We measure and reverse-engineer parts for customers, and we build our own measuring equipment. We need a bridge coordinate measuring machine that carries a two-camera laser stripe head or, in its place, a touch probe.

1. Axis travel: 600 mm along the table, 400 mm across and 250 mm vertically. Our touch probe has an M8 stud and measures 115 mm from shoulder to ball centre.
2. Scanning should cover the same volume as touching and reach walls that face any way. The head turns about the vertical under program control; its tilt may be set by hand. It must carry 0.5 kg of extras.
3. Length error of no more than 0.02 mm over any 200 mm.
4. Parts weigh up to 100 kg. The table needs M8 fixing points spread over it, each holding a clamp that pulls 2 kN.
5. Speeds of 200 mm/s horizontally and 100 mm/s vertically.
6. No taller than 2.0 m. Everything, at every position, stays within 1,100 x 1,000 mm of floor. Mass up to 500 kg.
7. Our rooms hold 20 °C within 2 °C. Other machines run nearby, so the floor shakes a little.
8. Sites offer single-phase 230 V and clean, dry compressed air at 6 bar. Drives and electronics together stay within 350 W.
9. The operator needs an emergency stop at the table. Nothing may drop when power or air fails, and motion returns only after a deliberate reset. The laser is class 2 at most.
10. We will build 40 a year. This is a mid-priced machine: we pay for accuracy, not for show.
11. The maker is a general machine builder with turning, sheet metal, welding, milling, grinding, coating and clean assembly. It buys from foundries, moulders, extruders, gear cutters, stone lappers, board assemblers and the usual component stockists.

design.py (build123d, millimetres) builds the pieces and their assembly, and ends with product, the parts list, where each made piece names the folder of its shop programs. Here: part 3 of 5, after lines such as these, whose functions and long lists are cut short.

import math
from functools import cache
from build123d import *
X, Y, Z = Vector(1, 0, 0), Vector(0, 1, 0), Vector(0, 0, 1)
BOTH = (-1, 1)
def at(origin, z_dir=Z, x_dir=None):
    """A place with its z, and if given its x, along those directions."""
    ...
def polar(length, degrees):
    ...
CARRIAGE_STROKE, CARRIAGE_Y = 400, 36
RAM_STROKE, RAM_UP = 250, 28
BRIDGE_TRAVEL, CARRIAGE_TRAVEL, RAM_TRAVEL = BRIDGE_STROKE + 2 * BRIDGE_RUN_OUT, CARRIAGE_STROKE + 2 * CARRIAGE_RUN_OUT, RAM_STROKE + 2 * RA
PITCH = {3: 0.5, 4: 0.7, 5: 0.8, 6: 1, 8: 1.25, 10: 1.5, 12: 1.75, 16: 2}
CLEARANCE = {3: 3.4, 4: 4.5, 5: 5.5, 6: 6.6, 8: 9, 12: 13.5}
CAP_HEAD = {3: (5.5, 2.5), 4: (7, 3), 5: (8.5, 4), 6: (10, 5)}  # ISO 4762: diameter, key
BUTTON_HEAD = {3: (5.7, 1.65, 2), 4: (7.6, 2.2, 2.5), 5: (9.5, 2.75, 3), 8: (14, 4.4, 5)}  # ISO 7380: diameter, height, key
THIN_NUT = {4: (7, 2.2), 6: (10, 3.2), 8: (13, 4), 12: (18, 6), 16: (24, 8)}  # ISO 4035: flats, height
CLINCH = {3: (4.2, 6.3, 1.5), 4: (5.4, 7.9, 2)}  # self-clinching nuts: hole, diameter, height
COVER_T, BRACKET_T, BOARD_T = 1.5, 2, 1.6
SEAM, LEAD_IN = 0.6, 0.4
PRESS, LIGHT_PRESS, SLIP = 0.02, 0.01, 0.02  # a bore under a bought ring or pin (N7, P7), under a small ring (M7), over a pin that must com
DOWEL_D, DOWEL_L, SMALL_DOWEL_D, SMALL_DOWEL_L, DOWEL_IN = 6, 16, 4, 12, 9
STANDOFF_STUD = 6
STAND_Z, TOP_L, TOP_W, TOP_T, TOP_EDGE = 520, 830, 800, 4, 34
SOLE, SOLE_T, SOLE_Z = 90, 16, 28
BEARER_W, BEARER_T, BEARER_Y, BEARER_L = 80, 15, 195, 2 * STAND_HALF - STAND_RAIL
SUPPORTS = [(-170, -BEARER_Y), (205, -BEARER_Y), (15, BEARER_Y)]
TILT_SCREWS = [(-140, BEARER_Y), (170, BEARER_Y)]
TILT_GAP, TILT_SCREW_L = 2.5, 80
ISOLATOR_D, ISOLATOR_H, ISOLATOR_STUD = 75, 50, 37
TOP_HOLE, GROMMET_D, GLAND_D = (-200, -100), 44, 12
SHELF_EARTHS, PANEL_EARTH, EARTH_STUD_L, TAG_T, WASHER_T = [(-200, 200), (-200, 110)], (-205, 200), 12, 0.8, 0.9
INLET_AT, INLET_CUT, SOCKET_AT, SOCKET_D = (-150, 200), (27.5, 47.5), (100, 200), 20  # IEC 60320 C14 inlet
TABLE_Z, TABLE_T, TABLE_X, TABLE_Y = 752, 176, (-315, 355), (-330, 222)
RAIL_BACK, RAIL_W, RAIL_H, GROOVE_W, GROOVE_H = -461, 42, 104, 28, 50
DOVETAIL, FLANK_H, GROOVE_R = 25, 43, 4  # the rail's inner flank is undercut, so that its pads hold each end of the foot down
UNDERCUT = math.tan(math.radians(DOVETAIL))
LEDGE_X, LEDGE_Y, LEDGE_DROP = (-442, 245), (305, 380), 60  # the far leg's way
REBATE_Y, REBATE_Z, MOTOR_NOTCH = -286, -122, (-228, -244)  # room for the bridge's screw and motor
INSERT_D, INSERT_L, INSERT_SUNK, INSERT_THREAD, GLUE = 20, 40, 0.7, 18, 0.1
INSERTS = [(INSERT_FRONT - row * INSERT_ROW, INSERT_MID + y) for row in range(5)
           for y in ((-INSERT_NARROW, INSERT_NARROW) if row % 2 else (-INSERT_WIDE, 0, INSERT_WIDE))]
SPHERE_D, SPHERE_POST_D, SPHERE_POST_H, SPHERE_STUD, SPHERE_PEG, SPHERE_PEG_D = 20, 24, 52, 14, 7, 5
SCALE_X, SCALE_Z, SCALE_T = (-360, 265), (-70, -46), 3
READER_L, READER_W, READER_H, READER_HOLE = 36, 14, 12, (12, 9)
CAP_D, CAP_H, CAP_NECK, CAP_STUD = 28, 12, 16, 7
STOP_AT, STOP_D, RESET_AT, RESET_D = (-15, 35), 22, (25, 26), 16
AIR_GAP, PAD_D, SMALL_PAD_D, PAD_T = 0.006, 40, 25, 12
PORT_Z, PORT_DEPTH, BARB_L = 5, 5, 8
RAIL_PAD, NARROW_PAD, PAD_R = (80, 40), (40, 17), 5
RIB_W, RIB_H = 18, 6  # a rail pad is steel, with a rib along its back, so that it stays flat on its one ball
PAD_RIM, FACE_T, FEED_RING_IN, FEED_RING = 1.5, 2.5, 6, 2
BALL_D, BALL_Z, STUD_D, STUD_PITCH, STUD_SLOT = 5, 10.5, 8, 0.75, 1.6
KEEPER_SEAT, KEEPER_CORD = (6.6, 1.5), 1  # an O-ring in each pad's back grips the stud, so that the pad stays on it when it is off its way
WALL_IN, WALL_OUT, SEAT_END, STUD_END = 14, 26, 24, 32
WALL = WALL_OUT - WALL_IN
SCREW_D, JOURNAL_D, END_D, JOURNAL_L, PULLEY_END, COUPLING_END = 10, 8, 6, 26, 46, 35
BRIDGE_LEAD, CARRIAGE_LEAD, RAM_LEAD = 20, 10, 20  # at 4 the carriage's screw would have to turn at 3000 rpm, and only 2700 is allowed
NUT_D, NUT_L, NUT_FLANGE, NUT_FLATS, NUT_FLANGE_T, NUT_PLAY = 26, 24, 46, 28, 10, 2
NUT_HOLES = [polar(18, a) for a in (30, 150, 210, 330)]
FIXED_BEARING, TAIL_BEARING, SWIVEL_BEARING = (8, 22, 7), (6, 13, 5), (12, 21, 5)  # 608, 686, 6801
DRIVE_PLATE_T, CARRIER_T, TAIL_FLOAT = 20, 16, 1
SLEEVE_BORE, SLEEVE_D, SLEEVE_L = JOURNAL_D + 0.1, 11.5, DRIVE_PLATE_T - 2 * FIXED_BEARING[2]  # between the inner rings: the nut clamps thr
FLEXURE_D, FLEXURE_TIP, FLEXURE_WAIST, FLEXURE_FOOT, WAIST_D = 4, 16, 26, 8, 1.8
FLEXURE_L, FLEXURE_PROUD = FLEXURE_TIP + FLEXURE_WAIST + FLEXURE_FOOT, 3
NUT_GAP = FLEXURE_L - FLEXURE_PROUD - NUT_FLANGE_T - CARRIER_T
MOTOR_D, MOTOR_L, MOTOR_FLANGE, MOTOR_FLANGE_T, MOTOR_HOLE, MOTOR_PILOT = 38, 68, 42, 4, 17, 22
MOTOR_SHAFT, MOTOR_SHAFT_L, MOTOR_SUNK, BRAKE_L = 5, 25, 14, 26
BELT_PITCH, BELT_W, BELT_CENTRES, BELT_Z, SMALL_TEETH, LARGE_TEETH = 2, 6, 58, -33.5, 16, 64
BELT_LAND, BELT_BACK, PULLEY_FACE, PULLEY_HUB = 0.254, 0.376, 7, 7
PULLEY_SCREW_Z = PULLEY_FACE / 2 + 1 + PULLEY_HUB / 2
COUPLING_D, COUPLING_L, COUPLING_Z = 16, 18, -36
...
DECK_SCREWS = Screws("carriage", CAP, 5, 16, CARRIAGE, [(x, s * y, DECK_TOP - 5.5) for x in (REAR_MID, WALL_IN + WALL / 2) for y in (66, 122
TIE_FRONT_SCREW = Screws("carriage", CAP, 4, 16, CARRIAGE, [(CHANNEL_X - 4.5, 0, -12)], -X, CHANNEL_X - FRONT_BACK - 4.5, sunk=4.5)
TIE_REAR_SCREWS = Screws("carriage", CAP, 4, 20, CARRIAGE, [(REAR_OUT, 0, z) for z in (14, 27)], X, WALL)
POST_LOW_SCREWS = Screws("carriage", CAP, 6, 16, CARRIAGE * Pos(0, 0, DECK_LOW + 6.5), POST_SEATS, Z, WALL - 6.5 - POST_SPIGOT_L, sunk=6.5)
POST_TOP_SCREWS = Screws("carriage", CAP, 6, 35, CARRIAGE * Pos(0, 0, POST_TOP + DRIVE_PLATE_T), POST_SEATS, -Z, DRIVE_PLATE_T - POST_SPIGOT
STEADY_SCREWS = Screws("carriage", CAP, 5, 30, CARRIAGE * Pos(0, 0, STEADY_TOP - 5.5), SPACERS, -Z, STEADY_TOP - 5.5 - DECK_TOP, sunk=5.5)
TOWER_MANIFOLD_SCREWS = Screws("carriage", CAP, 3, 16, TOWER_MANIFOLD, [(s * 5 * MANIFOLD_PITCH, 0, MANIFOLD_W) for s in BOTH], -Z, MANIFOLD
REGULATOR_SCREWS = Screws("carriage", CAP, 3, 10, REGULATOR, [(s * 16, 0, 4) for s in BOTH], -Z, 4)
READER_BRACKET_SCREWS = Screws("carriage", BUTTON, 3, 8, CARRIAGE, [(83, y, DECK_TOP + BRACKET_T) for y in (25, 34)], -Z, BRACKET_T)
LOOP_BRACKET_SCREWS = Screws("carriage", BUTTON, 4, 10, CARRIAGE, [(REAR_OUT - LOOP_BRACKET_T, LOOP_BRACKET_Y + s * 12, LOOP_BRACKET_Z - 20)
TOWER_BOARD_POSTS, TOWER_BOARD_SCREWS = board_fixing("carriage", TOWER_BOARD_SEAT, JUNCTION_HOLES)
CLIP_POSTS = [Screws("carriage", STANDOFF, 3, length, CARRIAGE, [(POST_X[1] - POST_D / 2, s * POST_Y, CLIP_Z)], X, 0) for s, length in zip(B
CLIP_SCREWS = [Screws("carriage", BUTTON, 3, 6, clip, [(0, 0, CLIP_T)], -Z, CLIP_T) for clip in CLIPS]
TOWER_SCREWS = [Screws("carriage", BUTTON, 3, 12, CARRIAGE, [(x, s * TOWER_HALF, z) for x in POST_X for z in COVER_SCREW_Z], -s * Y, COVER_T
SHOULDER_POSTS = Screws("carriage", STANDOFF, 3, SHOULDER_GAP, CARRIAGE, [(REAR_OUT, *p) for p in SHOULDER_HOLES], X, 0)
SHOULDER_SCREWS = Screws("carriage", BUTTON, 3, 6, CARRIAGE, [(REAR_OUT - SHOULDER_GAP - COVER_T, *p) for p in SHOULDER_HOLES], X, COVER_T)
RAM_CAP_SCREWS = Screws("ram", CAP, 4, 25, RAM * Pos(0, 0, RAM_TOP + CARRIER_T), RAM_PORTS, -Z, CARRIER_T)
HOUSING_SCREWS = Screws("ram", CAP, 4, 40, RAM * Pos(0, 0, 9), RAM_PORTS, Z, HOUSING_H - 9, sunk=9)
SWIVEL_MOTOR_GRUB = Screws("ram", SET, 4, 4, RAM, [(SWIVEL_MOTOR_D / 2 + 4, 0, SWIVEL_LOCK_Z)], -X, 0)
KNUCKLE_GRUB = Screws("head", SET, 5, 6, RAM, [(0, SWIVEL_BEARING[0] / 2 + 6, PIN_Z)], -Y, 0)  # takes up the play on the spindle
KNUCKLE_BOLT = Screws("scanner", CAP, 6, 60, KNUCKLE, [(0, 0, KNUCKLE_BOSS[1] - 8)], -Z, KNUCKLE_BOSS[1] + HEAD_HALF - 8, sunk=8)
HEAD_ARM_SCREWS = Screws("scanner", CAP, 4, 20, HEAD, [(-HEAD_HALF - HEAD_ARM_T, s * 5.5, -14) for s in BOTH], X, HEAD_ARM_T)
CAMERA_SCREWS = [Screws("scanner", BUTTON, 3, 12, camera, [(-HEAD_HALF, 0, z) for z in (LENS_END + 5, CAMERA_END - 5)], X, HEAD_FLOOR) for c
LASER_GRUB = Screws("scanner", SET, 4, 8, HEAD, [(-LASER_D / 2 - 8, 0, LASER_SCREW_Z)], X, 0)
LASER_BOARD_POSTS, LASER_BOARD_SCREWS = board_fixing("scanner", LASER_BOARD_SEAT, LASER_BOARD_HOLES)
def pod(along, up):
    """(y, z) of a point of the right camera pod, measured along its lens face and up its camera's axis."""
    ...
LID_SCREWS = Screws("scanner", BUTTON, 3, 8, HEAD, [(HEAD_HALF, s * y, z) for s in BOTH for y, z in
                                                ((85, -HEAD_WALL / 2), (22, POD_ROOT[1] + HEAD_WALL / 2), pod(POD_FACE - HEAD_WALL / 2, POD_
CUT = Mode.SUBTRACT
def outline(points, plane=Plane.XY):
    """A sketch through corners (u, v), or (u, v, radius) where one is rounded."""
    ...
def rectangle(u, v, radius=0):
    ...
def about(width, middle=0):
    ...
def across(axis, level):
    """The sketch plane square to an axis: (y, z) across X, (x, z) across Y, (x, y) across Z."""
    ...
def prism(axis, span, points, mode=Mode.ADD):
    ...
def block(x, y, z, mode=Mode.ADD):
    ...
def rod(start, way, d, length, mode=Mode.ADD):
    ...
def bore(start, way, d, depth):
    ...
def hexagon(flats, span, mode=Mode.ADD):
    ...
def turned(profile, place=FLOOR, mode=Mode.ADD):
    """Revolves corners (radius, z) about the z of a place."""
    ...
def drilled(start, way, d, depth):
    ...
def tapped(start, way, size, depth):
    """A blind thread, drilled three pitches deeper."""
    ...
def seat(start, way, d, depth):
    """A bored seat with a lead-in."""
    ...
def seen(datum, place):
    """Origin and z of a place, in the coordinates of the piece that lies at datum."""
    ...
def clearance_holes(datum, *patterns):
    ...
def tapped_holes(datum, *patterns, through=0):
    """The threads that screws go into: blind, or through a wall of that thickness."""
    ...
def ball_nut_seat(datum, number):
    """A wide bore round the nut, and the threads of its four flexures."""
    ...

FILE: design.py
# ---- Ram and head
def ram_hollow(play=0):
    """Two corners are filled to take the screws; the other two are the cables' ducts."""
    r, flat = RAM_HALF - RAM_WALL - play, 5 - play
    return [(r, r, 3), (-flat, r, 3), (-r, flat, 3), (-r, -r, 3), (flat, -r, 3), (r, -flat, 3)]


def make_ram():
    with BuildPart() as ram:
        block(about(RAM_W), about(RAM_W), (HOUSING_H, RAM_TOP))
        prism(Z, (HOUSING_H, RAM_TOP), ram_hollow(), CUT)
        tapped_holes(RAM, RAM_CAP_SCREWS, HOUSING_SCREWS)
    return ram.part


def ram_cap_blank():
    h, (x0, x1), (y0, y1) = RAM_HALF, (x - RAM_X for x in ARM_X), ARM_Y
    with BuildPart() as cap:
        prism(Z, (RAM_TOP, RAM_TOP + CARRIER_T), [(h, -h, 2), (h, h, 2), (-h - 4, h, 4), (-h - 4, y1, 7), (x0, y1, 6), (x0, y0, 6), (x1, y0, 6), (x1, -h, 7)])
        bore((0, 0, RAM_TOP), Z, 16, CARRIER_T)  # M16 x 1.5 for the cylinder's nose, ISO 6432
        for s in BOTH:
            bore((s * RAM_DUCT, s * RAM_DUCT, RAM_TOP), Z, FEED_D, CARRIER_T)
        ball_nut_seat(RAM, 2)
        bore((RAM_SWITCH[0] - RAM_X, RAM_SWITCH[1], RAM_TOP), Z, SWITCH_BORE, CARRIER_T)
        clearance_holes(RAM, RAM_CAP_SCREWS)
    return cap.part


def make_ram_cap():
    with BuildPart() as cap:
        add(ram_cap_blank())
        for s in BOTH:  # the leads are laid in from the side, with their plugs on
            block(about(LEAD_SLOT, s * RAM_DUCT), (s * RAM_DUCT, s * (RAM_HALF + 1)), (RAM_TOP, RAM_TOP + CARRIER_T), CUT)
    return cap.part


def make_swivel_housing():
    h, edge, (_, d, width), spigot = RAM_HALF, 4 - RAM_DUCT, SWIVEL_BEARING, ram_hollow(SPIGOT_PLAY)

    def notch(corner):
        """The scanner's lead leaves by it."""
        return [(corner, edge, 1), (edge, edge, 6.5), (edge, corner, 1)]

    with BuildPart() as housing:
        prism(Z, (0, HOUSING_H), [(h, -h, 2), (h, h, 2), (-h, h, 2), *notch(-h)])
        prism(Z, (HOUSING_H, SPIGOT_TOP), [*spigot[:3], *notch(spigot[3][0]), *spigot[4:]])
        bore((0, 0, 0), Z, d - 2, SPIGOT_TOP)
        seat((0, 0, 0), Z, d - PRESS, width)
        seat((0, 0, SPIGOT_TOP), -Z, SWIVEL_MOTOR_D, SPIGOT_TOP - SWIVEL_MOTOR_Z)
        seat((0, 0, SWIVEL_MOTOR_Z), -Z, d - PRESS, SWIVEL_MOTOR_Z - SWIVEL_SPAN + width)
        bore((0, 0, SWIVEL_LOCK_Z), X, 4, h)
        bore((-h, 0, CROSS_PIN_Z), X, 5.5, 2 * h)  # for the cross pin's punch
        clearance_holes(RAM, HOUSING_SCREWS)
    return housing.part


def make_spindle():
    (low, top), r, (collar, thick), thread_end = SPINDLE_Z, SWIVEL_BEARING[0] / 2, SPINDLE_COLLAR, SWIVEL_SPAN + 6
    with BuildPart() as spindle:
        turned([(0, low), (r - 0.5, low), (r - 0.01, low + 0.5), (r - 0.01, -thick), (collar / 2, -thick), (collar / 2, 0), (r, 0), (r, thread_end - 0.6),
                (r - 0.6, thread_end), (r - 0.6, top), (0, top)])
        drilled((0, 0, top), -Z, SWIVEL_SHAFT, 11)
        bore((-r, 0, CROSS_PIN_Z), X, CROSS_PIN[0] - LIGHT_PRESS, 2 * r)
        bore((-r, 0, PIN_Z), X, PIN_D + SLIP, 2 * r)
    return spindle.part


def make_knuckle():
    r, (boss, front), spot = KNUCKLE_D / 2, KNUCKLE_BOSS, -KNUCKLE_Z - SPINDLE_COLLAR[1]
    with BuildPart() as knuckle:
        turned([(0, -HEAD_HALF), (r, -HEAD_HALF, 3), (r, KNUCKLE_FRONT, 6), (boss / 2, KNUCKLE_FRONT), (boss / 2, front, 3), (0, front)])
        bore((spot, 0, 0), X, 16, r)
        bore((spot, 0, 0), -X, SWIVEL_BEARING[0], -SPINDLE_Z[0] - SPINDLE_COLLAR[1] + 1)
        drilled((PIN_Z - KNUCKLE_Z, 0, -HEAD_HALF), Z, PIN_D - PRESS, PIN_L - 8)
        clearance_holes(KNUCKLE, KNUCKLE_BOLT)
        point, out = seen(KNUCKLE, KNUCKLE_GRUB.places[0])
        bore(point, out, 8, r)
        bore(point, -out, KNUCKLE_GRUB.size, KNUCKLE_GRUB.length + 1)
        bore((-PROBE_SPOT, 0, 0), -X, 13, r)
        tapped((-PROBE_SPOT, 0, 0), X, 8, PROBE_STUD + 2)  # the usual M8 mount of a touch probe; its centre contact sits under the thread
        point, out = seen(KNUCKLE, PROBE_OUTLET)
        bore(point, out, 13, r)
        bore(point, -out, PROBE_SOCKET[0] - PRESS, PROBE_SOCKET[1] + 1)
        bore(point, -out, 2.5, PROBE_SOCKET_AT[0])
        seat((0, 0, -HEAD_HALF), Z, PIVOT_D - PRESS, PIVOT_L - PIVOT_OUT)
    return knuckle.part


def make_head_arm():
    (low, top), side, pin_r = HEAD_ARM_Z, HEAD_ARM_W / 2, PIN_D / 2
    stop, horn = KNUCKLE_Z - pin_r, PIN_Z + PIN_D  # the knuckle's pin meets the horn with the scanner plumb, and the shoulder with it level
    with BuildPart() as arm:
        prism(X, (-HEAD_HALF - HEAD_ARM_T, -HEAD_HALF), [
            (side, low, 6), (side, stop - 12, 6), (ARM_SHOULDER / 2, stop - 6, 3), (ARM_SHOULDER / 2, stop), (ARM_EYE / 2, stop, 3), (ARM_EYE / 2, top, 7),
            (-pin_r, top, 3), (-pin_r, horn, 1), (-side, horn, 6), (-side, low, 6)])
        tapped_holes(RAM, KNUCKLE_BOLT, through=HEAD_ARM_T)
        seat((-HEAD_HALF, 0, KNUCKLE_Z), -X, PIVOT_D + 2 * SLIP, PIVOT_OUT + 0.5)
        clearance_holes(RAM, HEAD_ARM_SCREWS)
    return arm.part


def scanner_outline(x):
    half = [(*POD_ROOT, HEAD_R), (*pod(POD_FACE, 0), HEAD_R), (*pod(POD_FACE, POD_SIDE), HEAD_R), (POD_TOP, 0, HEAD_R)]
    return outline(half + [(-y, z, r) for y, z, r in half[::-1]], across(X, x))


def make_scanner_housing():
    depth, floor = 2 * HEAD_HALF - BRACKET_T, HEAD_FLOOR - HEAD_HALF
    sill = POD_ROOT[1] + HEAD_WALL
    with BuildPart() as housing:
        extrude(scanner_outline(-HEAD_HALF), depth, dir=X)
        extrude(Face(scanner_outline(floor).wire().offset_2d(-HEAD_WALL)), depth, dir=X, mode=CUT)
        prism(X, (floor, HEAD_HALF - BRACKET_T), [(-18, sill - 1), (18, sill - 1), (18, sill), (10, sill, 6.5), (10, sill + 9, 2),
                                                  (-10, sill + 9, 2), (-10, sill, 6.5), (-18, sill)])  # the laser's boss
        bore((0, 0, POD_ROOT[1]), Z, LASER_D, 17)
        bore((-HEAD_HALF, 0, LASER_SCREW_Z), X, 4, HEAD_HALF)
        for camera in CAMERAS:
            bore(*seen(HEAD, camera), WINDOW_D, HEAD_WALL + 1)
        bore((*HEAD_INLET, 0), -Z, 8, HEAD_WALL)  # M8 x 1 for the socket
        tapped_holes(HEAD, HEAD_ARM_SCREWS, LASER_BOARD_POSTS, through=HEAD_FLOOR)
        tapped_holes(HEAD, LID_SCREWS)
        clearance_holes(HEAD, *CAMERA_SCREWS)
    return housing.part


def make_scanner_lid():
    with BuildPart() as lid:
        extrude(scanner_outline(HEAD_HALF - BRACKET_T), BRACKET_T, dir=X)
        clearance_holes(HEAD, LID_SCREWS)
    return lid.part


# ---- Circuit boards
def bare_board(size, holes):
    with BuildPart() as board:
        with BuildSketch():
            Rectangle(*size)
            with Locations(holes):
                Circle(3.2 / 2, mode=CUT)
        extrude(amount=BOARD_T)
    return board.part


def make_interlock_board():
    return bare_board(INTERLOCK, INTERLOCK_HOLES)


def make_junction_board():
    return bare_board(JUNCTION, JUNCTION_HOLES)


def make_laser_board():
    return bare_board(LASER_BOARD, LASER_BOARD_HOLES)


# ---- Bought pieces
GRANITE_SCREWS = (BRIDGE_PLATE_SCREWS, END_BLOCK_SCREWS, FASCIA_POSTS, STOP_PANEL_SCREWS)  # into bushes that the granite comes with


def make_granite():
    (back, front), (left, right), low = TABLE_X, TABLE_Y, -TABLE_T
    with BuildPart() as granite:
        block(TABLE_X, TABLE_Y, (low, 0))
        block((RAIL_BACK, back), (left, left + RAIL_W), (-RAIL_H, 0))
        prism(Z, (low, -LEDGE_DROP), [(back, right), (LEDGE_X[1], right), (LEDGE_X[1], LEDGE_Y[1]), (LEDGE_X[0], LEDGE_Y[1]), (LEDGE_X[0], LEDGE_Y[0]), (back, LEDGE_Y[0])])
        edge, neck = left + RAIL_W, left + RAIL_W - UNDERCUT * FLANK_H
        prism(X, (RAIL_BACK, front), [(edge, 0), (neck, -FLANK_H), (neck, -GROOVE_H, GROOVE_R), (edge + GROOVE_W, -GROOVE_H, GROOVE_R), (edge + GROOVE_W, 0)], CUT)
        block(TABLE_X, (left, REBATE_Y), (low, REBATE_Z), CUT)
        block((back, MOTOR_NOTCH[0]), (left, MOTOR_NOTCH[1]), (low, REBATE_Z), CUT)
        with Locations(INSERTS):
            Hole(INSERT_D / 2 + GLUE, INSERT_L + INSERT_SUNK)
        for point in SUPPORTS:
            bore((*point, low), Z, 12, ISOLATOR_STUD + 4)
        tapped_holes(TABLE, *GRANITE_SCREWS)
    return granite.part


def shank(size, length):
    edge = 0.12 * size
    return [(0, -length), (size / 2 - edge, -length), (size / 2, edge - length), (size / 2, 0)]


@cache
def make_screw(kind, size, length):
    with BuildPart() as screw:
        if kind == CAP:
            d, key = CAP_HEAD[size]
            turned([*shank(size, length), (d / 2, 0), (d / 2, 0.9 * size), (d / 2 - 0.1 * size, size), (0, size)])
            hexagon(key, (0.45 * size, size), CUT)
        elif kind == BUTTON:
            d, high, key = BUTTON_HEAD[size]
            turned([*shank(size, length), (d / 2, 0), (d / 2, 0.15 * high), (0.33 * d, high, high / 2), (0, high)])
            hexagon(key, (0.4 * high, high), CUT)
        elif kind == SET:
            turned([*shank(size, length), (0, 0)])
            hexagon(size / 2, (-size / 2, 0), CUT)
        else:
            turned([*shank(size, STANDOFF_STUD), (0, 0)])
            hexagon(5.5, (0, length))
            bore((0, 0, length), -Z, size, STANDOFF_STUD)
    return screw.part


@cache
def make_nut(size, standard=None):
    flats, high = standard or THIN_NUT[size]
    with BuildPart() as nut:
        hexagon(flats, (0, high))
        bore((0, 0, 0), Z, size, high)
    return nut.part


def make_clinch_nut(size):
    hole, d, high = CLINCH[size]
    with BuildPart() as nut:
        turned([(size / 2, -0.9), (hole / 2, -0.9), (hole / 2, 0), (d / 2, 0), (d / 2, high), (size / 2, high)])
    return nut.part


def make_tilt_screw():
    with BuildPart() as screw:
        turned([*shank(12, TILT_SCREW_L), (0, 0)])
        hexagon(18, (0, 7.5))
    return screw.part


def make_ring(inside, outside, length):
    with BuildPart() as ring:
        turned(rectangle((inside / 2, outside / 2), (0, length)))
    return ring.part


def make_pin(d, length):
    with BuildPart() as pin:
        rod((0, 0, 0), Z, d, length)
        chamfer(pin.edges().filter_by(GeomType.CIRCLE), 0.4)
    return pin.part


def make_strip(x, y, z):
    with BuildPart() as strip:
        block(x, y, z)
    return strip.part


@cache
def make_inner_ring(d, outside, width):
    return make_ring(d, d + 0.32 * (outside - d), width)


@cache
def make_outer_ring(d, outside, width):
    return make_ring(d + 0.32 * (outside - d) + 0.5, outside, width)


def make_levelling_foot():
    top = SOLE_Z - THIN_NUT[16][1]
    with BuildPart() as foot:
        turned([(0, 0), (40, 0), (40, 5), (14, 11), (8, 11), (8, top + 50), (0, top + 50)])
        hexagon(24, (11, top - 2))
    return foot.part


def make_isolator():
    r, h, stud = ISOLATOR_D / 2, ISOLATOR_H, ISOLATOR_STUD
    with BuildPart() as isolator:
        turned([(0, -stud), (6, -stud), (6, 0), (r, 0), (r, 3), (r - 3, h / 2, 60), (r, h - 3), (r, h), (6, h), (6, h + stud), (0, h + stud)])
    return isolator.part


def make_cable_bush(d):
    r, end = d / 2, -LEG_WALL - 2
    with BuildPart() as bush:
        turned([(r - 1, end), (r - 0.4, end), (r + 0.2, end + 1), (r + 0.2, 0), (r + 2, 0), (r + 2, 2, 1), (r - 1, 2, 1)])
    return bush.part

def make_grommet():
    r = GROMMET_D / 2
    with BuildPart() as grommet:
        turned([(r - 3, -TOP_T - 3), (r - 0.5, -TOP_T - 3), (r + 1.5, -TOP_T), (r, -TOP_T), (r, 0), (r + 3, 0), (r + 3, 2, 1), (r - 3, 2, 1)])
    return grommet.part


def make_power_supply():
    with BuildPart() as supply:
        block(about(215), about(115), (0, 30))
        block(about(180), about(144), (0, 2))
        block((-107.5, -92), about(95), (16, 30), CUT)  # terminals
        clearance_holes(SUPPLY, SUPPLY_SCREWS)
    return supply.part


def make_controller():
    with BuildPart() as controller:
        block(about(220), about(180), (0, 2))
        for z, length in ((10, 190), (28, 170), (46, 170)):  # amplifier, processor, interconnect
            block((-95, length - 95), about(170), (z, z + BOARD_T))
        for x, y, _ in rectangle((-88, 68), about(156)):
            rod((x, y, 2), Z, 6, 46)
        block((80, 94), about(120), (11, 23))  # power plugs
        with Locations((-20, 0, 53)), GridLocations(32, 64, 4, 2):
            Box(12, 40, 12)  # D-sub sockets
        clearance_holes(CONTROLLER, CONTROLLER_SCREWS)
    return controller.part


def make_mains_inlet():
    with BuildPart() as inlet:
        prism(Z, (0, 3), [(15.5, -26, 2), (26, 0, 6), (15.5, 26, 2), (-15.5, 26, 2), (-26, 0, 6), (-15.5, -26, 2)])
        prism(Z, (-24, 0), rectangle(about(INLET_CUT[0] - 0.5), about(INLET_CUT[1] - 0.5), 2))
        prism(Z, (-13, 3), rectangle(about(24), about(16, -13.5), 2), CUT)
        block(about(19), about(13, 14), (3, 6))  # rocker
        clearance_holes(INLET, INLET_SCREWS)
    return inlet.part


def make_earth_tag():
    with BuildPart() as tag:
        prism(Z, (0, TAG_T), rectangle((-4, 16), about(8), 3.5))
        bore((0, 0, 0), Z, 4.3, 1)
    return tag.part


def make_pc_socket():
    r = SOCKET_D / 2
    with BuildPart() as socket:
        turned([(0, -16), (r, -16), (r, 0), (r + 3, 0), (r + 3, 2), (r, 2), (r, 9), (r - 2, 9), (r - 2, 1), (0, 1)])
    return socket.part


def make_stop_button():
    r = STOP_D / 2
    with BuildPart() as button:
        turned([(0, -42), (r - 1, -42), (r - 1, -13), (r, -13), (r, 0), (14.75, 0), (14.75, 11), (9, 11), (9, 20), (20, 22), (20, 39, 8), (0, 39)])
    return button.part


def make_reset_button():
    r = RESET_D / 2
    with BuildPart() as button:
        turned([(0, -28), (r - 1, -28), (r - 1, -11), (r, -11), (r, 0), (r + 2, 0), (r + 2, 6), (r - 1, 6), (r - 1, 7, 0.5), (0, 7)])
    return button.part


def make_air_unit():
    with BuildPart() as unit:
        block(about(160), (-20, 42), (0, 3))
        rod((-112, 0, 28), X, 12, 224)
        for x in (-88, -44, 0, 44, 88):  # valve, filter, fine filter, regulator, pressure switch
            prism(Y, about(40), rectangle(about(40, x), (3, 50), 5))
        for x, length in ((-44, 105), (0, 105), (44, 60)):
            turned([(0, 0), (17, 0), (17, length, 10), (4, length), (4, length + 10), (0, length + 10)], at((x, 0, 28), -Y))
        rod((44, 0, 50), Z, 40, 16)  # gauge
        for x in (-88, 88):
            rod((x, 20, 28), Y, 22, 24)
        clearance_holes(AIR_UNIT, AIR_UNIT_SCREWS)
    return unit.part


def make_reference_sphere():
    with BuildPart() as sphere:
        with Locations((0, 0, SPHERE_D / 2 - 1)):
            Sphere(SPHERE_D / 2)
        split(bisect_by=Plane.XY)
        bore((0, 0, 0), Z, SPHERE_PEG_D + GLUE, SPHERE_PEG + 1)
    return sphere.part


def make_touch_probe():
    with BuildPart() as probe:
        turned([(0, 0), (4, 0), (4, PROBE_STUD), (5, PROBE_STUD), (5, 74), (2, 80), (1, 90), (1, 122), (0, 122)])
        hexagon(10, (30, 70))
        with Locations((0, 0, 123)):
            Sphere(2)
    return probe.part


def make_ball_screw(length, end):
    shoulder, tail = length - TAIL_FLOAT, length + TAIL_BEARING[2]
    with BuildPart() as screw:
        turned([(0, -end), (END_D / 2 - LEAD_IN, -end), (END_D / 2, LEAD_IN - end), (END_D / 2, -JOURNAL_L), (JOURNAL_D / 2, -JOURNAL_L), (JOURNAL_D / 2, 0),
                (SCREW_D / 2, 0), (SCREW_D / 2, shoulder - 2), (JOURNAL_D / 2, shoulder - 1), (JOURNAL_D / 2, shoulder), (END_D / 2, shoulder),
                (END_D / 2, tail - LEAD_IN), (END_D / 2 - LEAD_IN, tail), (0, tail)])
        block(about(END_D), (END_FLAT, END_D), (-end, -JOURNAL_L - 1), CUT)
    return screw.part


def make_ball_nut():
    with BuildPart() as nut:
        with BuildSketch():
            Circle(NUT_FLANGE / 2)
            Rectangle(NUT_FLANGE, NUT_FLATS, mode=Mode.INTERSECT)
            with Locations(NUT_HOLES):
                Circle(CLEARANCE[4] / 2, mode=CUT)
        extrude(amount=-NUT_FLANGE_T)
        rod((0, 0, 0), Z, NUT_D, NUT_L)
        Hole(SCREW_D / 2 + 0.05)
    return nut.part


def make_bearing_nut(size, flats, collar):
    with BuildPart() as nut:
        rod((0, 0, 0), Z, collar, 1)
        hexagon(flats, (1, 5))
        Hole(size / 2)
    return nut.part


def make_spindle_nut():
    with BuildPart() as nut:
        rod((0, 0, 0), Z, SPINDLE_COLLAR[0], 1)
        rod((0, 0, 1), Z, SPINDLE_NUT_D, 5)
        with Locations((0, 0, 6)), PolarLocations(SPINDLE_NUT_D / 2, 4):
            Box(4, 3, 10, mode=CUT)  # for a tube key of the nut's own diameter, from above
        Hole(SWIVEL_BEARING[0] / 2)
    return nut.part


def make_servo_motor():
    r = MOTOR_D / 2
    with BuildPart() as motor:
        prism(Z, (0, MOTOR_FLANGE_T), rectangle(about(MOTOR_FLANGE), about(MOTOR_FLANGE), 4))
        turned([(0, -2), (MOTOR_PILOT / 2, -2), (MOTOR_PILOT / 2, 0), (r, 0), (r, MOTOR_L - 14), (r - 1, MOTOR_L - 14), (r - 1, MOTOR_L), (0, MOTOR_L)])
        bore((0, 0, -2), Z, MOTOR_SHAFT + 0.1, MOTOR_L - 4)
        bore((0, 0, 7), Z, 23, 42)
        for s in BOTH:
            bore((s * MOTOR_HOLE, -s * MOTOR_HOLE, 0), Z, 4, MOTOR_FLANGE_T)
    return motor.part


def make_servo_rotor():
    with BuildPart() as rotor:
        rod((0, 0, -MOTOR_SHAFT_L), Z, MOTOR_SHAFT, MOTOR_SHAFT_L + MOTOR_L - 8)
        rod((0, 0, 8), Z, 22, 40)
        block(about(MOTOR_SHAFT), (SHAFT_FLAT, MOTOR_SHAFT), (-MOTOR_SHAFT_L, -6), CUT)
    return rotor.part


def pitch_radius(teeth):
    return teeth * BELT_PITCH / (2 * math.pi)


def make_pulley(teeth, shaft, hub):
    r, face = pitch_radius(teeth) - BELT_LAND, PULLEY_FACE / 2
    with BuildPart() as pulley:
        with BuildSketch():
            Circle(r)
            with PolarLocations(r - 0.2, teeth):
                Circle(0.56, mode=CUT)
        extrude(amount=face, both=True)
        for s in BOTH:
            rod((0, 0, s * face), s * Z, 2 * r + 4, 1)
        rod((0, 0, face + 1), Z, hub, PULLEY_HUB)
        Hole(shaft / 2 + 0.01)
        bore((0, 0, PULLEY_SCREW_Z), Y, 3, hub)
    return pulley.part


def make_belt():
    large, small = pitch_radius(LARGE_TEETH), pitch_radius(SMALL_TEETH)
    lean = math.degrees(math.acos((large - small) / BELT_CENTRES))
    with BuildPart() as belt:
        with BuildSketch():
            for extra, mode in ((BELT_BACK, Mode.ADD), (-BELT_LAND, CUT)):
                (ax, ay), (bx, by) = polar(large + extra, lean), polar(small + extra, lean)
                with BuildLine():
                    ThreePointArc((ax, ay), (-large - extra, 0), (ax, -ay))
                    ThreePointArc((BELT_CENTRES + bx, by), (BELT_CENTRES + small + extra, 0), (BELT_CENTRES + bx, -by))
                    for s in BOTH:
                        Line((ax, s * ay), (BELT_CENTRES + bx, s * by))
                make_face(mode=mode)
            run = [Vector(polar(large - BELT_LAND - 0.2, lean)) + Vector(polar(k * BELT_PITCH, lean - 90)) for k in range(4, 26)]
            with Locations([(p.X, s * p.Y) for p in run for s in BOTH]):
                Circle(0.55)  # teeth on the free runs only
        extrude(amount=BELT_W / 2, both=True)
    return belt.part


def make_coupling():
    with BuildPart() as coupling:
        Cylinder(COUPLING_D / 2, COUPLING_L)
        for z in (-2, 0, 2):
            turned(rectangle((COUPLING_D / 2 - 2, COUPLING_D), about(1, z)), mode=CUT)  # bellows
        bore((0, 0, 0), Z, END_D + 0.02, COUPLING_L)
        bore((0, 0, 0), -Z, MOTOR_SHAFT + 0.02, COUPLING_L)
        for point, out in (seen(COUPLING, grub.places[0]) for grub in COUPLING_GRUBS):
            bore((0, 0, point.Z), out, 3, COUPLING_D)
    return coupling.part


def make_buffer():
    with BuildPart() as buffer:
        turned([*shank(4, 10), (BUFFER_D / 2, 0), (BUFFER_D / 2, BUFFER_L, 1.5), (0, BUFFER_L)])
    return buffer.part


def make_reader():
    with BuildPart() as reader:
        prism(Z, (0, READER_H), rectangle(about(READER_L), (-READER_W, 0), 1.5))
        clearance_holes(READERS[0], READER_SCREWS[0])
    return reader.part


def make_pad_face(d):
    with BuildPart() as disc:
        rod((0, 0, 0), Z, d - 2 * PAD_RIM - GLUE, FACE_T)
    return disc.part


def make_oblong_face(length, width):
    inset = 2 * PAD_RIM + GLUE
    with BuildPart() as face:
        prism(Z, (0, FACE_T), rectangle(about(length - inset), about(width - inset), PAD_R - inset / 2))
    return face.part


def make_keeper():
    with BuildPart() as ring:
        Torus((BALL_D + KEEPER_SEAT[0]) / 4, KEEPER_CORD / 2)
    return ring.part


BARB, MAIN_BARB = (1.6, 2.6, 3.4, BARB_L), (3, 4.2, 5.2, 11)  # bore, stem, crest and length, for tube of 4 x 2.5 and of 6 x 4


def barb(place, size=BARB):
    hole, stem, crest, length = size
    turned([(hole / 2, 0), (stem / 2, 0), (stem / 2, length - 3), (crest / 2, length - 3), (stem / 2 - 0.1, length), (hole / 2, length)], place)


def make_fork():
    with BuildPart() as fitting:
        hexagon(4.5, (0, 2.5))
        block(about(2 * FORK_HALF + 4.5), about(4.5), (2.5, FORK_H))
        rod((0, 0, 0), -Z, 3, 3)
        bore((0, 0, -3), Z, BARB[0], 8)
        block(about(2 * FORK_HALF + 2), about(2), (4, 5.8), CUT)
        for s in BOTH:
            barb(Pos(s * FORK_HALF, 0, FORK_H))
            bore((s * FORK_HALF, 0, 5), Z, BARB[0], 2)
    return fitting.part


def make_barb():
    with BuildPart() as fitting:
        barb(FLOOR)
        hexagon(4.5, (0, 2.5))
        rod((0, 0, 0), -Z, 3, 3)
        Hole(0.8)
    return fitting.part


def manifold_ports(count):
    """Outlets along the front, then the inlet behind and one more outlet at the end."""
    mid = MANIFOLD_W / 2
    return [*[at(((k - (count - 1) / 2) * MANIFOLD_PITCH, -mid, mid), -Y) for k in range(count)],
            at((0, mid, mid), Y), at(((count / 2 + 1) * MANIFOLD_PITCH, 0, mid), X)]


def make_manifold(count, hole, mains):
    """mains: its ports that take the 6 mm tube, counted from the inlet."""
    with BuildPart() as manifold:
        block(about((count + 2) * MANIFOLD_PITCH), about(MANIFOLD_W), (0, MANIFOLD_W))
        for k, place in enumerate(manifold_ports(count)):
            barb(place, MAIN_BARB if count <= k < count + mains else BARB)
        for x in about((count + 1) * MANIFOLD_PITCH):
            bore((x, 0, 0), Z, hole, MANIFOLD_W)
    return manifold.part


def make_balance_regulator():
    with BuildPart() as regulator:
        block(about(40), about(18), (0, 4))
        block(about(22), about(18), (0, 36))
        rod((11, 0, 22), X, 16, 1.5)
        barb(at((0, 0, 0), -Z))
        barb(at((0, 0, 36)))
        clearance_holes(REGULATOR, REGULATOR_SCREWS)
    return regulator.part


def make_balance_cylinder():
    with BuildPart() as cylinder:
        turned([(3.05, CYLINDER_NOSE), (8, CYLINDER_NOSE), (8, 0), (10, 0), (10, -12), (8.65, -12), (8.65, 12 - CYLINDER_L), (10, 12 - CYLINDER_L),
                (10, -CYLINDER_L), (1, -CYLINDER_L), (1, 12 - CYLINDER_L), (8, 12 - CYLINDER_L), (8, -12), (3.05, -12)])
    return cylinder.part


def make_balance_rod():
    piston = -(ROD_TOP - POST_TOP + BUFFER_L + RAM_TRAVEL + CARRIER_T + 22)
    with BuildPart() as piston_rod:
        turned([(0, piston - 20), (7.95, piston - 20), (7.95, piston), (3, piston), (3, 0), (0, 0)])
        bore((0, 0, 0), -Z, 2, -piston - 2)  # the air comes down the rod
        bore((0, -4, piston + 4), Y, 1.2, 8)
        barb(FLOOR)
    return piston_rod.part


def make_axis_switch():
    r = KNOB_D / 2
    with BuildPart() as switch:
        turned([(0, -22), (r - 0.5, -22), (r - 0.5, -10), (r, -10), (r, 0), (9, 0), (9, 3), (8, 3), (7.5, 11, 2), (0, 11)])
    return switch.part


def make_axis_lamp():
    r = LAMP_D / 2
    with BuildPart() as lamp:
        turned([(0, -18), (r - 0.5, -18), (r - 0.5, -10), (r, -10), (r, 0), (r + 1.5, 0), (r + 1.5, 4, 3), (0, 4)])
    return lamp.part


def make_swivel_motor():
    with BuildPart() as motor:
        rod((0, 0, 0), Z, SWIVEL_MOTOR_D - 0.04, SWIVEL_MOTOR_L)
        bore((0, 0, 0), Z, SWIVEL_SHAFT + 0.1, 12)
    return motor.part


def make_swivel_shaft():
    with BuildPart() as shaft:
        rod((0, 0, -11), Z, SWIVEL_SHAFT - 0.02, 22)
        bore((-SWIVEL_SHAFT, 0, CROSS_PIN_Z - SWIVEL_MOTOR_Z), X, CROSS_PIN[0], 2 * SWIVEL_SHAFT)
    return shaft.part


def make_camera():
    with BuildPart() as camera:
        prism(Z, (LENS_END, CAMERA_END), rectangle(about(CAMERA_W), about(CAMERA_W), 2))
        turned([(0, LENS_START + 2), (10, LENS_START + 2), (10, LENS_START), (LENS_D / 2, LENS_START), (LENS_D / 2, LENS_END - 4),
                (12.7, LENS_END - 4), (12.7, LENS_END), (0, LENS_END)])  # C-mount lens
        tapped_holes(CAMERAS[0], CAMERA_SCREWS[0])
    return camera.part


def make_scanner_plug():
    with BuildPart() as connector:
        turned([(0, -6), (4, -6), (4, 0), (4.5, 0), (4.5, 16), (3.5, 22), (0, 22)])
        hexagon(11, (0, 3))
        Hole(2)
    return connector.part


def make_probe_socket():
    r, length = PROBE_SOCKET[0] / 2, PROBE_SOCKET[1]
    with BuildPart() as socket:
        turned([(0, -length), (r, -length), (r, 0), (r + 1, 0), (r + 1, 1.5), (r - 1, 1.5), (r - 1, -4), (0, -4)])
    return socket.part


def make_probe_contact():
    r, floor = (8 - PITCH[8]) / 2 - GLUE / 2, PROBE_STUD + 2
    with BuildPart() as contact:
        turned([(0, PROBE_STUD - 0.8), (1, PROBE_STUD - 0.8, 0.8), (1, floor), (r, floor), (r, floor + 3 * PITCH[8]), (0, floor + 3 * PITCH[8])])
    return contact.part


def make_gland():
    with BuildPart() as gland:
        turned([(0, -8), (GLAND_D / 2, -8), (GLAND_D / 2, 5.5), (8.4, 5.5), (8.4, 16), (6, 22), (0, 22)])
        hexagon(15, (0, 3.5))
        Hole(3)
    return gland.part


def make_cable_clip():
    with BuildPart() as clip:
        block((-4, CLIP_REACH), about(8), (0, CLIP_T))
        block(about(ARCH_D + 2, CLIP_REACH), about(8), (0, 2 * CLIP_EYE))
        block(about(ARCH_D - 0.1, CLIP_REACH), about(8), about(ARCH_W, CLIP_EYE), CUT)
        bore((0, 0, 0), Z, CLEARANCE[3], CLIP_T)
    return clip.part


# ---- Parts list
STEEL, SHEET_STEEL, STAINLESS = "mild steel S235", "steel DC01", "stainless steel 303"
ALUMINIUM, SHEET_ALUMINIUM, CAST_ALUMINIUM = "aluminium 6061-T6", "aluminium 5052-H32", "aluminium A356"
BLACK, LIGHT_GREY, MID_GREY, SLATE, DARK_BLUE = "#141416 paint", "#a9acb1 paint", "#85878b paint", "#454c57 paint", "#2a3a42 paint"
BRIGHT, BLACK_ANODISED = "aluminium", "#141416 anodised"


def named(piece, *numbers):
    """Copies by their numbers; without any, the only one."""
    return [f"{piece}-{n}" for n in numbers or (1,)]


def every(piece, count):
    return named(piece, *range(1, count + 1))


def one_each(*pieces):
    return [f"{piece}-1" for piece in pieces]


def pad_name(n):
    return f"{PAD_KIND[n]}-{PAD_KINDS[PAD_KIND[n]][2].index(n) + 1}"


def face_name(n):
    face, _, numbers = PAD_KINDS[PAD_KIND[n]]
    return f"{face}-{numbers.index(n) + 1}"


def carrier_of(n):
    return next(f"{piece}-1" for piece, numbers in PAD_CARRIERS.items() if n in numbers)


def second_fitting(n):
    if n in FORKS:
        return f"Fork barb-{list(FORKS).index(n) + 1}"
    return f"Barb-{len(PAD) + LINKED_PADS.index(n) + 1}" if n in LINKED_PADS else f"Port plug-{END_PADS.index(n) + 1}"


def flexures(k):
    """Of one ball nut: its rods, the nuts on the slide's side of its flange, and those on the far side."""
    numbers = range(4 * k + 1, 4 * k + 5)
    return named("Flexure", *numbers), named("Flexure nut", *numbers), named("Flexure nut", *[n + len(FLEXURES) for n in numbers])


def small_dowels(*pieces):
    """The pins that those pieces grip."""
    return [f"Small dowel-{n}" for n, grips in enumerate([pair[0] for pair, places in SMALL_DOWELS.items() for _ in places], 1) if grips in pieces]


def stud_names(n):
    return [f"{piece}-{pads.index(n) + 1}" for piece, pads in (("Short stud", SHORT_STUDS), ("Long stud", LONG_STUDS), ("Stud nut", PRELOAD_PADS)) if n in pads]


def air_bearings(numbers):
    return [name for n in numbers for name in (pad_name(n), face_name(n), f"Keeper-{n}", f"Barb-{n}", second_fitting(n), *stud_names(n))]


def end_stops(*numbers):
    return [name for piece in ("Buffer", "Limit switch", "Limit switch nut") for name in named(piece, *numbers)]


def screws_of(body):
    return [name for s in Screws.every if s.body == body for name in s.names + s.nuts]


def thread(male, d, start, way, length, pitch=None):
    return {"male": male, "d": d, "pitch": pitch or PITCH[d], "from": list(Vector(start)), "to": list(Vector(start) + length * way)}


def male(d, z0, z1, pitch=None):
    return thread(True, d, (0, 0, z0), Z, z1 - z0, pitch)


def female(d, z0, z1, pitch=None):
    return thread(False, d, (0, 0, z0), Z, z1 - z0, pitch)


def stud_threads(datum, numbers, length=WALL):
    return [thread(False, STUD_D, point + WALL_IN * out, out, length, STUD_PITCH) for point, out in (seen(datum, PADS[n - 1] * RAISED[n]) for n in numbers)]


def flexure_threads(datum, number):
    return [thread(False, FLEXURE_D, *seen(datum, NUTS[number] * Pos(*hole, NUT_GAP)), CARRIER_T) for hole in NUT_HOLES]


def screw_threads(datum, *patterns):
    return [thread(False, s.size, point - s.grip * out, -out, math.ceil(s.reach - s.grip + 1.5 * PITCH[s.size]))
            for s in patterns for point, out in (seen(datum, place) for place in s.places)]


def made(material, finish, *names):
    return {name: {"folder": name.lower().replace(" ", "_"), "material": material, "finish": finish,
                   **({"threads": PLANNED_THREADS[name]} if name in PLANNED_THREADS else {})} for name in names}


def bought(name, material, finish, grams, *threads, **more):
    return {"bought": name, "material": material, "finish": finish, "grams": grams, **({"threads": list(threads)} if threads else {}), **more}

PLANNED_THREADS = {
    "Table insert": [female(8, 0, -INSERT_THREAD)], "Sphere post": [male(8, 0, -SPHERE_STUD)],
    "End block": [female(10, TAIL_BEARING[2], END_BLOCK_T, 1)], "Bearing cap": [male(10, 0, -CAP_STUD, 1)],
    "Short stud": [male(STUD_D, WALL_IN, SEAT_END, STUD_PITCH)], "Long stud": [male(STUD_D, WALL_IN, STUD_END, STUD_PITCH)],
    "Bearer": [thread(False, 12, (x, 0, 0), -Z, BEARER_T) for x, _ in TILT_SCREWS],
    "Foot": stud_threads(FOOT, PAD_CARRIERS["Foot"], FOOT_TOP - WALL_IN - RIB_H), "Far leg": stud_threads(FAR_LEG, PAD_CARRIERS["Far leg"]),
    **{piece: stud_threads(CARRIAGE, PAD_CARRIERS[piece]) for piece in ("Front plate", "Rear plate", "Top plate", "Ram guide")},
    "Flexure": [male(FLEXURE_D, 0, FLEXURE_TIP), male(FLEXURE_D, FLEXURE_L - FLEXURE_FOOT, FLEXURE_L)],
    "Nut bracket": flexure_threads(NUT_BRACKET, 0), "Tie": stud_threads(CARRIAGE, PAD_CARRIERS["Tie"]) + flexure_threads(CARRIAGE, 1), "Ram cap": flexure_threads(RAM, 2),
}
SERVO = "DC servo motor 24 V 50 W, 0.16 Nm, 3000 rpm, with encoder"
BRAKED_SERVO = SERVO + " and spring-applied brake 0.2 Nm, 24 V 4 W"
STEPPER = "stepper motor 22 mm 24 V 5 W with backlash-free strain wave gearbox 100:1, cross-drilled shaft 6 and multi-turn absolute encoder"
CYLINDER = "low-friction air cylinder ISO 6432, bore 16, stroke 270, hollow rod"
PIECES = {
    **made(STEEL, BLACK, "Stand leg", "Sole plate", "Stand rail", "Bearer", "Stand top", "Shelf"),
    **made(SHEET_STEEL, BLACK, "Stand panel", "Stop panel", "Rear panel"),
    **made(SHEET_STEEL, DARK_BLUE, "Side cover", "Fascia", "Drive hood"),
    **made(SHEET_STEEL, "zinc steel", "Reader bracket", "Loop bracket"),
    **made(SHEET_STEEL, BLACK, "Cable tray", "Loop arm"),
    **made(STAINLESS, "stainless steel", "Table insert", "Sphere post", "Bearing cap", "Short stud", "Long stud", "Spindle"),
    **made(ALUMINIUM, BRIGHT, "Motor mount", "Front plate", "Rear plate", "Top plate",
           "Ram guide", "Tower post", "Ram drive plate", "Steady plate", "Ram cap"),
    **made("steel C45", "nickel", "Rail pad"), **made(ALUMINIUM, BRIGHT, "Air pad", "Narrow pad", "Small pad"),
    **made("aluminium 7075-T6", BRIGHT, "Flexure"),
    **made(ALUMINIUM, BLACK_ANODISED, "Beam", "Stop block", "Ram", "Swivel housing", "Knuckle", "Head arm", "Scanner housing"),
    **made(ALUMINIUM, BLACK_ANODISED, "Foot", "Bridge drive plate", "Drive spacer", "End block", "Nut bracket", "Drive bar", "Tie"),
    **made(ALUMINIUM, BLACK, "Motor box"), **made(SHEET_ALUMINIUM, BLACK, "Motor box end"),
    **made(CAST_ALUMINIUM, LIGHT_GREY, "Main leg", "Far leg"),
    **made(SHEET_ALUMINIUM, LIGHT_GREY, "Leg cover", "Far leg cover", "Tower front"),
    **made(SHEET_ALUMINIUM, MID_GREY, "Foot side plate"),
    **made(SHEET_ALUMINIUM, SLATE, "Left shoulder", "Right shoulder", "Tower back", "Tower side"),
    **made(SHEET_ALUMINIUM, BLACK_ANODISED, "Foot end cover", "Beam cap", "Scanner lid"),
    **made(SHEET_ALUMINIUM, BRIGHT, "Switch panel"),
    **made("acetal (POM)", "black plastic", "Cable clamp"),
    **made("FR4", "green plastic", "Interlock board", "Junction board", "Laser board"),
    "Granite": bought("granite plate with guide ways, lapped to DIN 876 grade 00, with threaded bushes", "granite", "#303234 paint", 215000,
                      *screw_threads(TABLE, *GRANITE_SCREWS), *[thread(False, 12, (*p, -TABLE_T), Z, ISOLATOR_STUD + 4) for p in SUPPORTS]),
    "Levelling foot": bought("levelling foot M16, base 80", "steel", "blackened steel", 420, male(16, 18, 70)),
    "Isolator": bought("rubber buffer mount 75 x 50 M12, two studs 37 mm", "rubber", "black rubber", 480,
                       male(12, 0, -ISOLATOR_STUD), male(12, ISOLATOR_H, ISOLATOR_H + ISOLATOR_STUD)),
    "Nut M16": {"bought": "ISO4035 M16"}, "Nut M12": {"bought": "ISO4035 M12"}, "Rod nut": {"bought": "ISO4035 M6"}, "Earth nut": {"bought": "ISO4032 M4"},
    "Flexure nut": {"bought": "ISO4035 M4"}, "Stud nut": {"bought": "ISO4035 M8x0.75"}, "Limit switch nut": {"bought": "ISO4035 M8x1"},
    "Anti-tilt screw": {"bought": f"ISO4017 M12x{TILT_SCREW_L}"}, "Port plug": {"bought": "ISO4026 M3x3"},
    "Dowel": {"bought": f"ISO2338 {DOWEL_D}x{DOWEL_L}"}, "Knuckle pin": {"bought": f"ISO2338 {PIN_D}x{PIN_L}"},
    "Small dowel": {"bought": f"ISO2338 {SMALL_DOWEL_D}x{SMALL_DOWEL_L}"}, "Cross pin": {"bought": f"ISO2338 {CROSS_PIN[0]}x{CROSS_PIN[1]}"},
    "Pivot sleeve": bought(f"hardened hollow dowel {PIVOT_D} x {CLEARANCE[6]} x {PIVOT_L}", "steel", "steel", 3.5),
    "Keeper": bought(f"O-ring {(BALL_D + KEEPER_SEAT[0]) / 2 - KEEPER_CORD:g} x {KEEPER_CORD}, NBR", "rubber NBR", "black rubber", 0.02),
    "Grommet": bought("open rubber grommet for a 44 hole, 4 mm panel", "rubber", "black rubber", 5, flexible=True),
    **{name: bought(f"slit rubber cable bush (grommet) for a {d} hole", "rubber", "black rubber", d / 20)
       for name, d in (("Trunk bush", LEG_EXITS[0][2]), ("Lead bush", LEG_EXITS[1][2]), ("Duct bush", FEED_D))},
    "Cable clip": bought(f"nylon clip for a flat cable {ARCH_W} x {ARCH_D}", "PA6", "black plastic", 0.4),
    "Gland": {"bought": f"GLAND M{GLAND_D}"}, "Gland nut": {"bought": f"ISO4035 M{GLAND_D}x1.5"},
    **{f"Clinch nut M{size}": {"bought": f"CLINCH M{size}"} for size in CLINCH}, "Clinch standoff": {"bought": f"STANDOFF M3x{BOARD_GAP + BRACKET_T}"},
    "Earth stud": {"bought": f"STUD M4x{EARTH_STUD_L}"}, "Lock washer": bought("spring lock washer M4, DIN 127 B, 4.1 x 7.6 x 0.9", "spring steel", "zinc steel", 0.2),
    "Power supply": bought("enclosed power supply 230 V to 24 V 350 W, 14.6 A, with terminal cover and mounting flanges", "aluminium", BRIGHT, 760),
    "Controller": bought("four-axis motion controller 24 V with three servo amplifiers 10 A peak, a stepper driver, RS-422 counters, "
                         "probe and thermistor inputs, camera trigger and protected 1 A outputs", "FR4", "green plastic", 900),
    "Mains inlet": bought("IEC 60320 C14 inlet 250 V 10 A with two-pole rocker switch and fuse T 4 A, flanged", "PA6", "black plastic", 35),
    "Earth tag": bought("ring terminal M4 for the earth wire", "brass", "brass", 1),
    "PC socket": bought("circular panel socket M20, 19 poles and two coaxial, for data and video", "brass", "chrome", 30, male(SOCKET_D, 0, -16, 1)),
    "PC socket nut": bought("ring nut M20 x 1", "brass", "chrome", 7, female(SOCKET_D, 0, 4, 1)),
    "Stop button": bought("compact emergency stop button 22 mm, 24 V 3 A, twist release, 2 NC", "PA6", "red plastic", 70, male(STOP_D, 0, -13, 1.5)),
    "Stop button nut": bought("ring nut M22 x 1.5", "PA6", "black plastic", 2, female(STOP_D, 0, 6, 1.5)),
    "Reset button": bought("push button 16 mm, 24 V 3 A, 1 NO", "PA6", "blue plastic", 10, male(RESET_D, 0, -11, 1)),
    "Reset button nut": bought("ring nut M16 x 1", "PA6", "black plastic", 1, female(RESET_D, 0, 4, 1)),
    "Air unit": bought("air service unit G1/4: shut-off valve, two filters, regulator 0.55 MPa, pressure switch 24 V", "aluminium", BRIGHT, 1200),
    "Reference sphere": bought(f"ceramic reference sphere {SPHERE_D}, drilled", "ceramic", "white plastic", 16),
    "Touch probe": bought("touch probe with M8 mount and ruby stylus 4", "steel", "stainless steel", 48),  # it lies on the table while the scanner is on
    "Bridge scale": bought(f"steel spar scale, 20 micron pitch, with reference mark, {SCALE_X[1] - SCALE_X[0]} long, self-adhesive", "steel", "blackened steel", 350),
    "Carriage scale": bought(f"steel tape scale, 20 micron pitch, with reference mark, {CARRIAGE_STROKE + 30} long, self-adhesive", "steel", "brass", 4),
    "Ram scale": bought(f"steel tape scale, 20 micron pitch, with reference mark, {RAM_STROKE + 30} long, self-adhesive", "steel", "brass", 2.6),
    "Scale reader": bought("optical encoder read head 5 V, 1 micron, RS-422 with reference pulse", "aluminium", "black plastic", 11),
    **{f"{axis} ball {part}": bought(f"ball screw {SCREW_D} x {lead}, {length} between bearings, with preloaded flange nut", "steel", "steel", grams, *threads)
       for axis, lead, length in (("Bridge", BRIDGE_LEAD, BRIDGE_SCREW_L), ("Carriage", CARRIAGE_LEAD, CARRIAGE_SCREW_L), ("Ram", RAM_LEAD, RAM_SCREW_L))
       for part, grams, threads in (("screw", round(0.63 * length), [male(JOURNAL_D, 1 - DRIVE_PLATE_T, -JOURNAL_L, 1)]), ("nut", 150, []))},
    **{f"{use} bearing {ring}": {"bought": f"BEARING {number}"} for use, number in (("Fixed", 608), ("Tail", 686), ("Swivel", 6801)) for ring in ("inner", "outer")},
    "Bearing nut": bought("self-locking bearing nut M8 x 1", "steel", "blackened steel", 3.5, female(JOURNAL_D, 0, 5, 1)),
    "Bearing sleeve": bought(f"ground spacer sleeve {SLEEVE_BORE} x {SLEEVE_D} x {SLEEVE_L}, matched to the bearings' preload", "steel", "steel", 2.5),
    "Spindle nut": bought(f"slotted round lock nut M12 x 0.75, {SPINDLE_NUT_D} across", "steel", "blackened steel", 5, female(SWIVEL_BEARING[0], 0, 6, 0.75)),
    "Spindle sleeve": bought(f"ground spacer sleeve 12.1 x {SPINDLE_COLLAR[0]} x {SWIVEL_SPAN - 2 * SWIVEL_BEARING[2]}, matched to the bearings' preload", "steel", "steel", 10),
    "Ram sensor": bought("NTC thermistor 10k, flat, for bonding", "ceramic", "black plastic", 0.4),
    "Probe contact": bought("insulated sprung centre contact with return ring, for an M8 probe mount", "brass", "brass", 0.6),
    "Probe socket": bought("keyed push-pull socket, 12 poles, press-in", "brass", "black plastic", 3),
    "Servo motor": bought(SERVO, "steel", BLACK, 240), "Servo rotor": bought(SERVO, "steel", "steel", 110),
    "Ram motor": bought(BRAKED_SERVO, "steel", BLACK, 240), "Ram rotor": bought(BRAKED_SERVO, "steel", "steel", 110),
    "Ram brake": bought(BRAKED_SERVO, "steel", "blackened steel", 120),
    "Swivel motor": bought(STEPPER, "steel", "steel", 150), "Swivel motor shaft": bought(STEPPER, "steel", "steel", 2),
    "Screw pulley": bought(f"timing pulley round-tooth 2 mm, {LARGE_TEETH} teeth, bore {END_D}", "aluminium", BRIGHT, 34, thread(False, 3, (0, END_D / 2, PULLEY_SCREW_Z), Y, 5)),
    "Motor pulley": bought(f"timing pulley round-tooth 2 mm, {SMALL_TEETH} teeth, bore {MOTOR_SHAFT}", "aluminium", BRIGHT, 4, thread(False, 3, (0, MOTOR_SHAFT / 2, PULLEY_SCREW_Z), Y, 4.5)),
    "Belt": bought("timing belt round-tooth 2 mm, 6 wide, endless, 200 long, 100 teeth", "rubber", "black rubber", 1.5, flexible=True),
    "Coupling": bought(f"bellows coupling {COUPLING_D} x {COUPLING_L}, bores {MOTOR_SHAFT} and {END_D}", "aluminium", BRIGHT, 8,
                       *[thread(False, 3, point + 0.5 * out, -out, 5) for point, out in (seen(COUPLING, grub.places[0]) for grub in COUPLING_GRUBS)]),
    "Buffer": bought(f"cellular urethane rubber buffer {BUFFER_D} x {BUFFER_L}, 140 N at 10 mm, with stud M4", "rubber", "black rubber", 3, male(4, 0, -10)),
    "Limit switch": bought(f"inductive proximity sensor M8 x 1, {SWITCH_L} long, 24 V, NC, non-flush, 6 mm range on all metals", "stainless steel", "stainless steel", 8, male(8, 0, SWITCH_L, 1)),
    **{name: bought(f"porous graphite disc {d - 2 * PAD_RIM - GLUE:g} x {FACE_T}", "graphite", "#3a3a3c paint", grams)
       for name, d, grams in (("Pad face", PAD_D, 4.7), ("Small pad face", SMALL_PAD_D, 1.6))},
    **{name: bought(f"porous graphite plate {length - 2 * PAD_RIM - GLUE:g} x {width - 2 * PAD_RIM - GLUE:g} x {FACE_T}", "graphite", "#3a3a3c paint", grams)
       for name, (length, width), grams in (("Rail pad face", RAIL_PAD, 12.4), ("Narrow pad face", NARROW_PAD, 2.2))},
    "Fork barb": bought("barbed Y fitting M3 with sealing coat, for two 4 mm tubes", "brass", "brass", 2.5, male(3, 0, -3)),
    "Barb": bought("barbed fitting M3 with sealing coat, for 4 mm tube", "brass", "brass", 0.6, male(3, 0, -3)),
    "Leg manifold": bought("air manifold: barbed inlet and outlet for 6 mm tube, four barbed outlets for 4 mm tube", "aluminium", BRIGHT, 20),
    "Tower manifold": bought("air manifold: barbed inlet for 6 mm tube, ten barbed outlets for 4 mm tube", "aluminium", BRIGHT, 36),
    "Balance regulator": bought("miniature precision air regulator, relieving, 0.05 to 0.4 MPa", "aluminium", BRIGHT, 45),
    "Balance cylinder": bought(CYLINDER, "stainless steel", "stainless steel", 130, male(16, 0, CYLINDER_NOSE, 1.5)),
    "Balance rod": bought(CYLINDER, "stainless steel", "chrome", 75, male(6, 0, -32)),
    "Spacer": bought(f"spacer sleeve 10 x 5.3 x {SPACER_L}", "aluminium", BRIGHT, 2),
    "Axis switch": bought("rotary switch 12 mm, 24 V, two positions with detent, with knob", "PA6", "black plastic", 8, male(KNOB_D, 0, -10, 0.75)),
    "Axis switch nut": bought("ring nut M12 x 0.75", "brass", "chrome", 2, female(KNOB_D, 0, 3, 0.75)),
    "Axis lamp": bought("LED indicator 8 mm, 24 V 0.3 W", "PC", "black plastic", 2, male(LAMP_D, 0, -10, 0.75)),
    "Axis lamp nut": bought("ring nut M8 x 0.75", "brass", "chrome", 1, female(LAMP_D, 0, 3, 0.75)),
    "Camera": bought("CCD camera 1/2 inch, 29 x 29, 24 V 1.5 W, externally triggered, with C-mount lens 16 mm", "aluminium", BLACK, 95, *screw_threads(CAMERAS[0], CAMERA_SCREWS[0])),
    "Filter": bought("glass band-pass filter 650 nm, 27 x 2", "glass", "clear", 3),
    "Laser": bought("line laser module 650 nm, class 2, fan 30 degrees, 5 V 0.2 W, 12 x 30", "brass", "brass", 15),
    "Scanner plug": bought("keyed push-pull connector, 12 poles: panel socket M8 x 1 with its cable plug and cord grip", "brass", "black plastic", 8, male(8, 0, -6, 1)),
    **{s.piece: bought(f"brass hexagon standoff M3 x {s.length}, male-female", "brass", "brass", 0.22 * s.length,
                       male(3, 0, -STANDOFF_STUD), female(3, s.length, s.length - STANDOFF_STUD)) if s.kind == STANDOFF else
       {"bought": {CAP: "ISO4762", BUTTON: "ISO7380", SET: "ISO4026"}[s.kind] + f" M{s.size}x{s.length}", "finish": "zinc steel" if s.piece == TOWER_SCREWS[0].piece else "blackened steel"}
       for s in Screws.every},
}

BODIES = {
    "frame": named("Granite"),
    "bridge": [*one_each("Bridge ball nut", "Nut bracket", "Loop arm", "Drive bar", "Foot", "Foot side plate", "Main leg", "Leg cover", "Switch panel",
                         "Junction board", "Leg manifold", "Far leg", "Far leg cover", "Beam", "Carriage scale", "Motor mount", "Motor box", "Motor box end",
                         "Cable tray", "Scale reader", "Trunk bush", "Lead bush"),
               *sum(flexures(0), []), *small_dowels("Foot", "Drive bar"),
               *every("Foot end cover", 2), *every("Dowel", len(DOWELS)), *every("Beam cap", 2), *every("Stop block", 2), *every("Axis switch", 3),
               *every("Axis switch nut", 3), *every("Axis lamp", 3), *every("Axis lamp nut", 3), *named("Cable clamp", 2, 3), *named("Fixed bearing outer", 3, 4),
               *every("Clinch standoff", len(LEG_COVER_POSTS)), "Tail bearing outer-2", "Servo motor-2", *end_stops(3, 4), *air_bearings(range(1, 8))],
    "carriage": [*one_each("Carriage ball nut", "Front plate", "Rear plate", "Top plate", "Tie", "Ram guide", "Ram drive plate", "Steady plate",
                           "Reader bracket", "Loop bracket", "Tower manifold", "Balance regulator", "Balance rod", "Left shoulder",
                           "Right shoulder", "Tower front", "Tower back", "Ram motor", "Ram brake"),
                 *sum(flexures(1), []), *small_dowels("Ram guide", "Front plate", "Rear plate"),
                 *every("Tower post", 4), *every("Tower side", 2), *every("Spacer", 2), *named("Scale reader", 2, 3), *named("Fixed bearing outer", 5, 6),
                 *every("Rod nut", 2), *every("Cable clip", 2), "Tail bearing outer-3", "Cable clamp-4", "Junction board-2", "Belt-2", *end_stops(5, 6), *air_bearings(list(PAD)[7:])],
    "ram": [*one_each("Ram ball nut", "Ram", "Ram cap", "Ram scale", "Balance cylinder", "Swivel housing", "Swivel motor"), *every("Swivel bearing outer", 2),
            *every("Duct bush", 2), "Ram sensor-1", *sum(flexures(2), [])],
    "head": [*one_each("Spindle", "Spindle nut", "Spindle sleeve", "Swivel motor shaft", "Cross pin", "Knuckle", "Knuckle pin", "Pivot sleeve", "Probe contact", "Probe socket"),
             *every("Swivel bearing inner", 2)],
    "scanner": [*one_each("Head arm", "Scanner housing", "Scanner lid", "Laser", "Laser board", "Scanner plug"), *every("Camera", 2), *every("Filter", 2)],
    "bridge screw": [*one_each("Bridge ball screw", "Tail bearing inner", "Bearing sleeve", "Bearing nut", "Screw pulley"), *named("Fixed bearing inner", 1, 2)],
    "bridge rotor": one_each("Servo rotor", "Motor pulley"),
    "carriage screw": [*one_each("Carriage ball screw", "Coupling"), "Tail bearing inner-2", "Bearing sleeve-2", "Bearing nut-2", "Servo rotor-2", *named("Fixed bearing inner", 3, 4)],
    "ram screw": ["Ram ball screw-1", "Tail bearing inner-3", "Bearing sleeve-3", "Bearing nut-3", "Screw pulley-2", *named("Fixed bearing inner", 5, 6)],
    "ram rotor": ["Ram rotor-1", "Motor pulley-2"],
}

RAIL_ENDS = [(1, 3), (3, 4), (4, 2), (2, 1)]
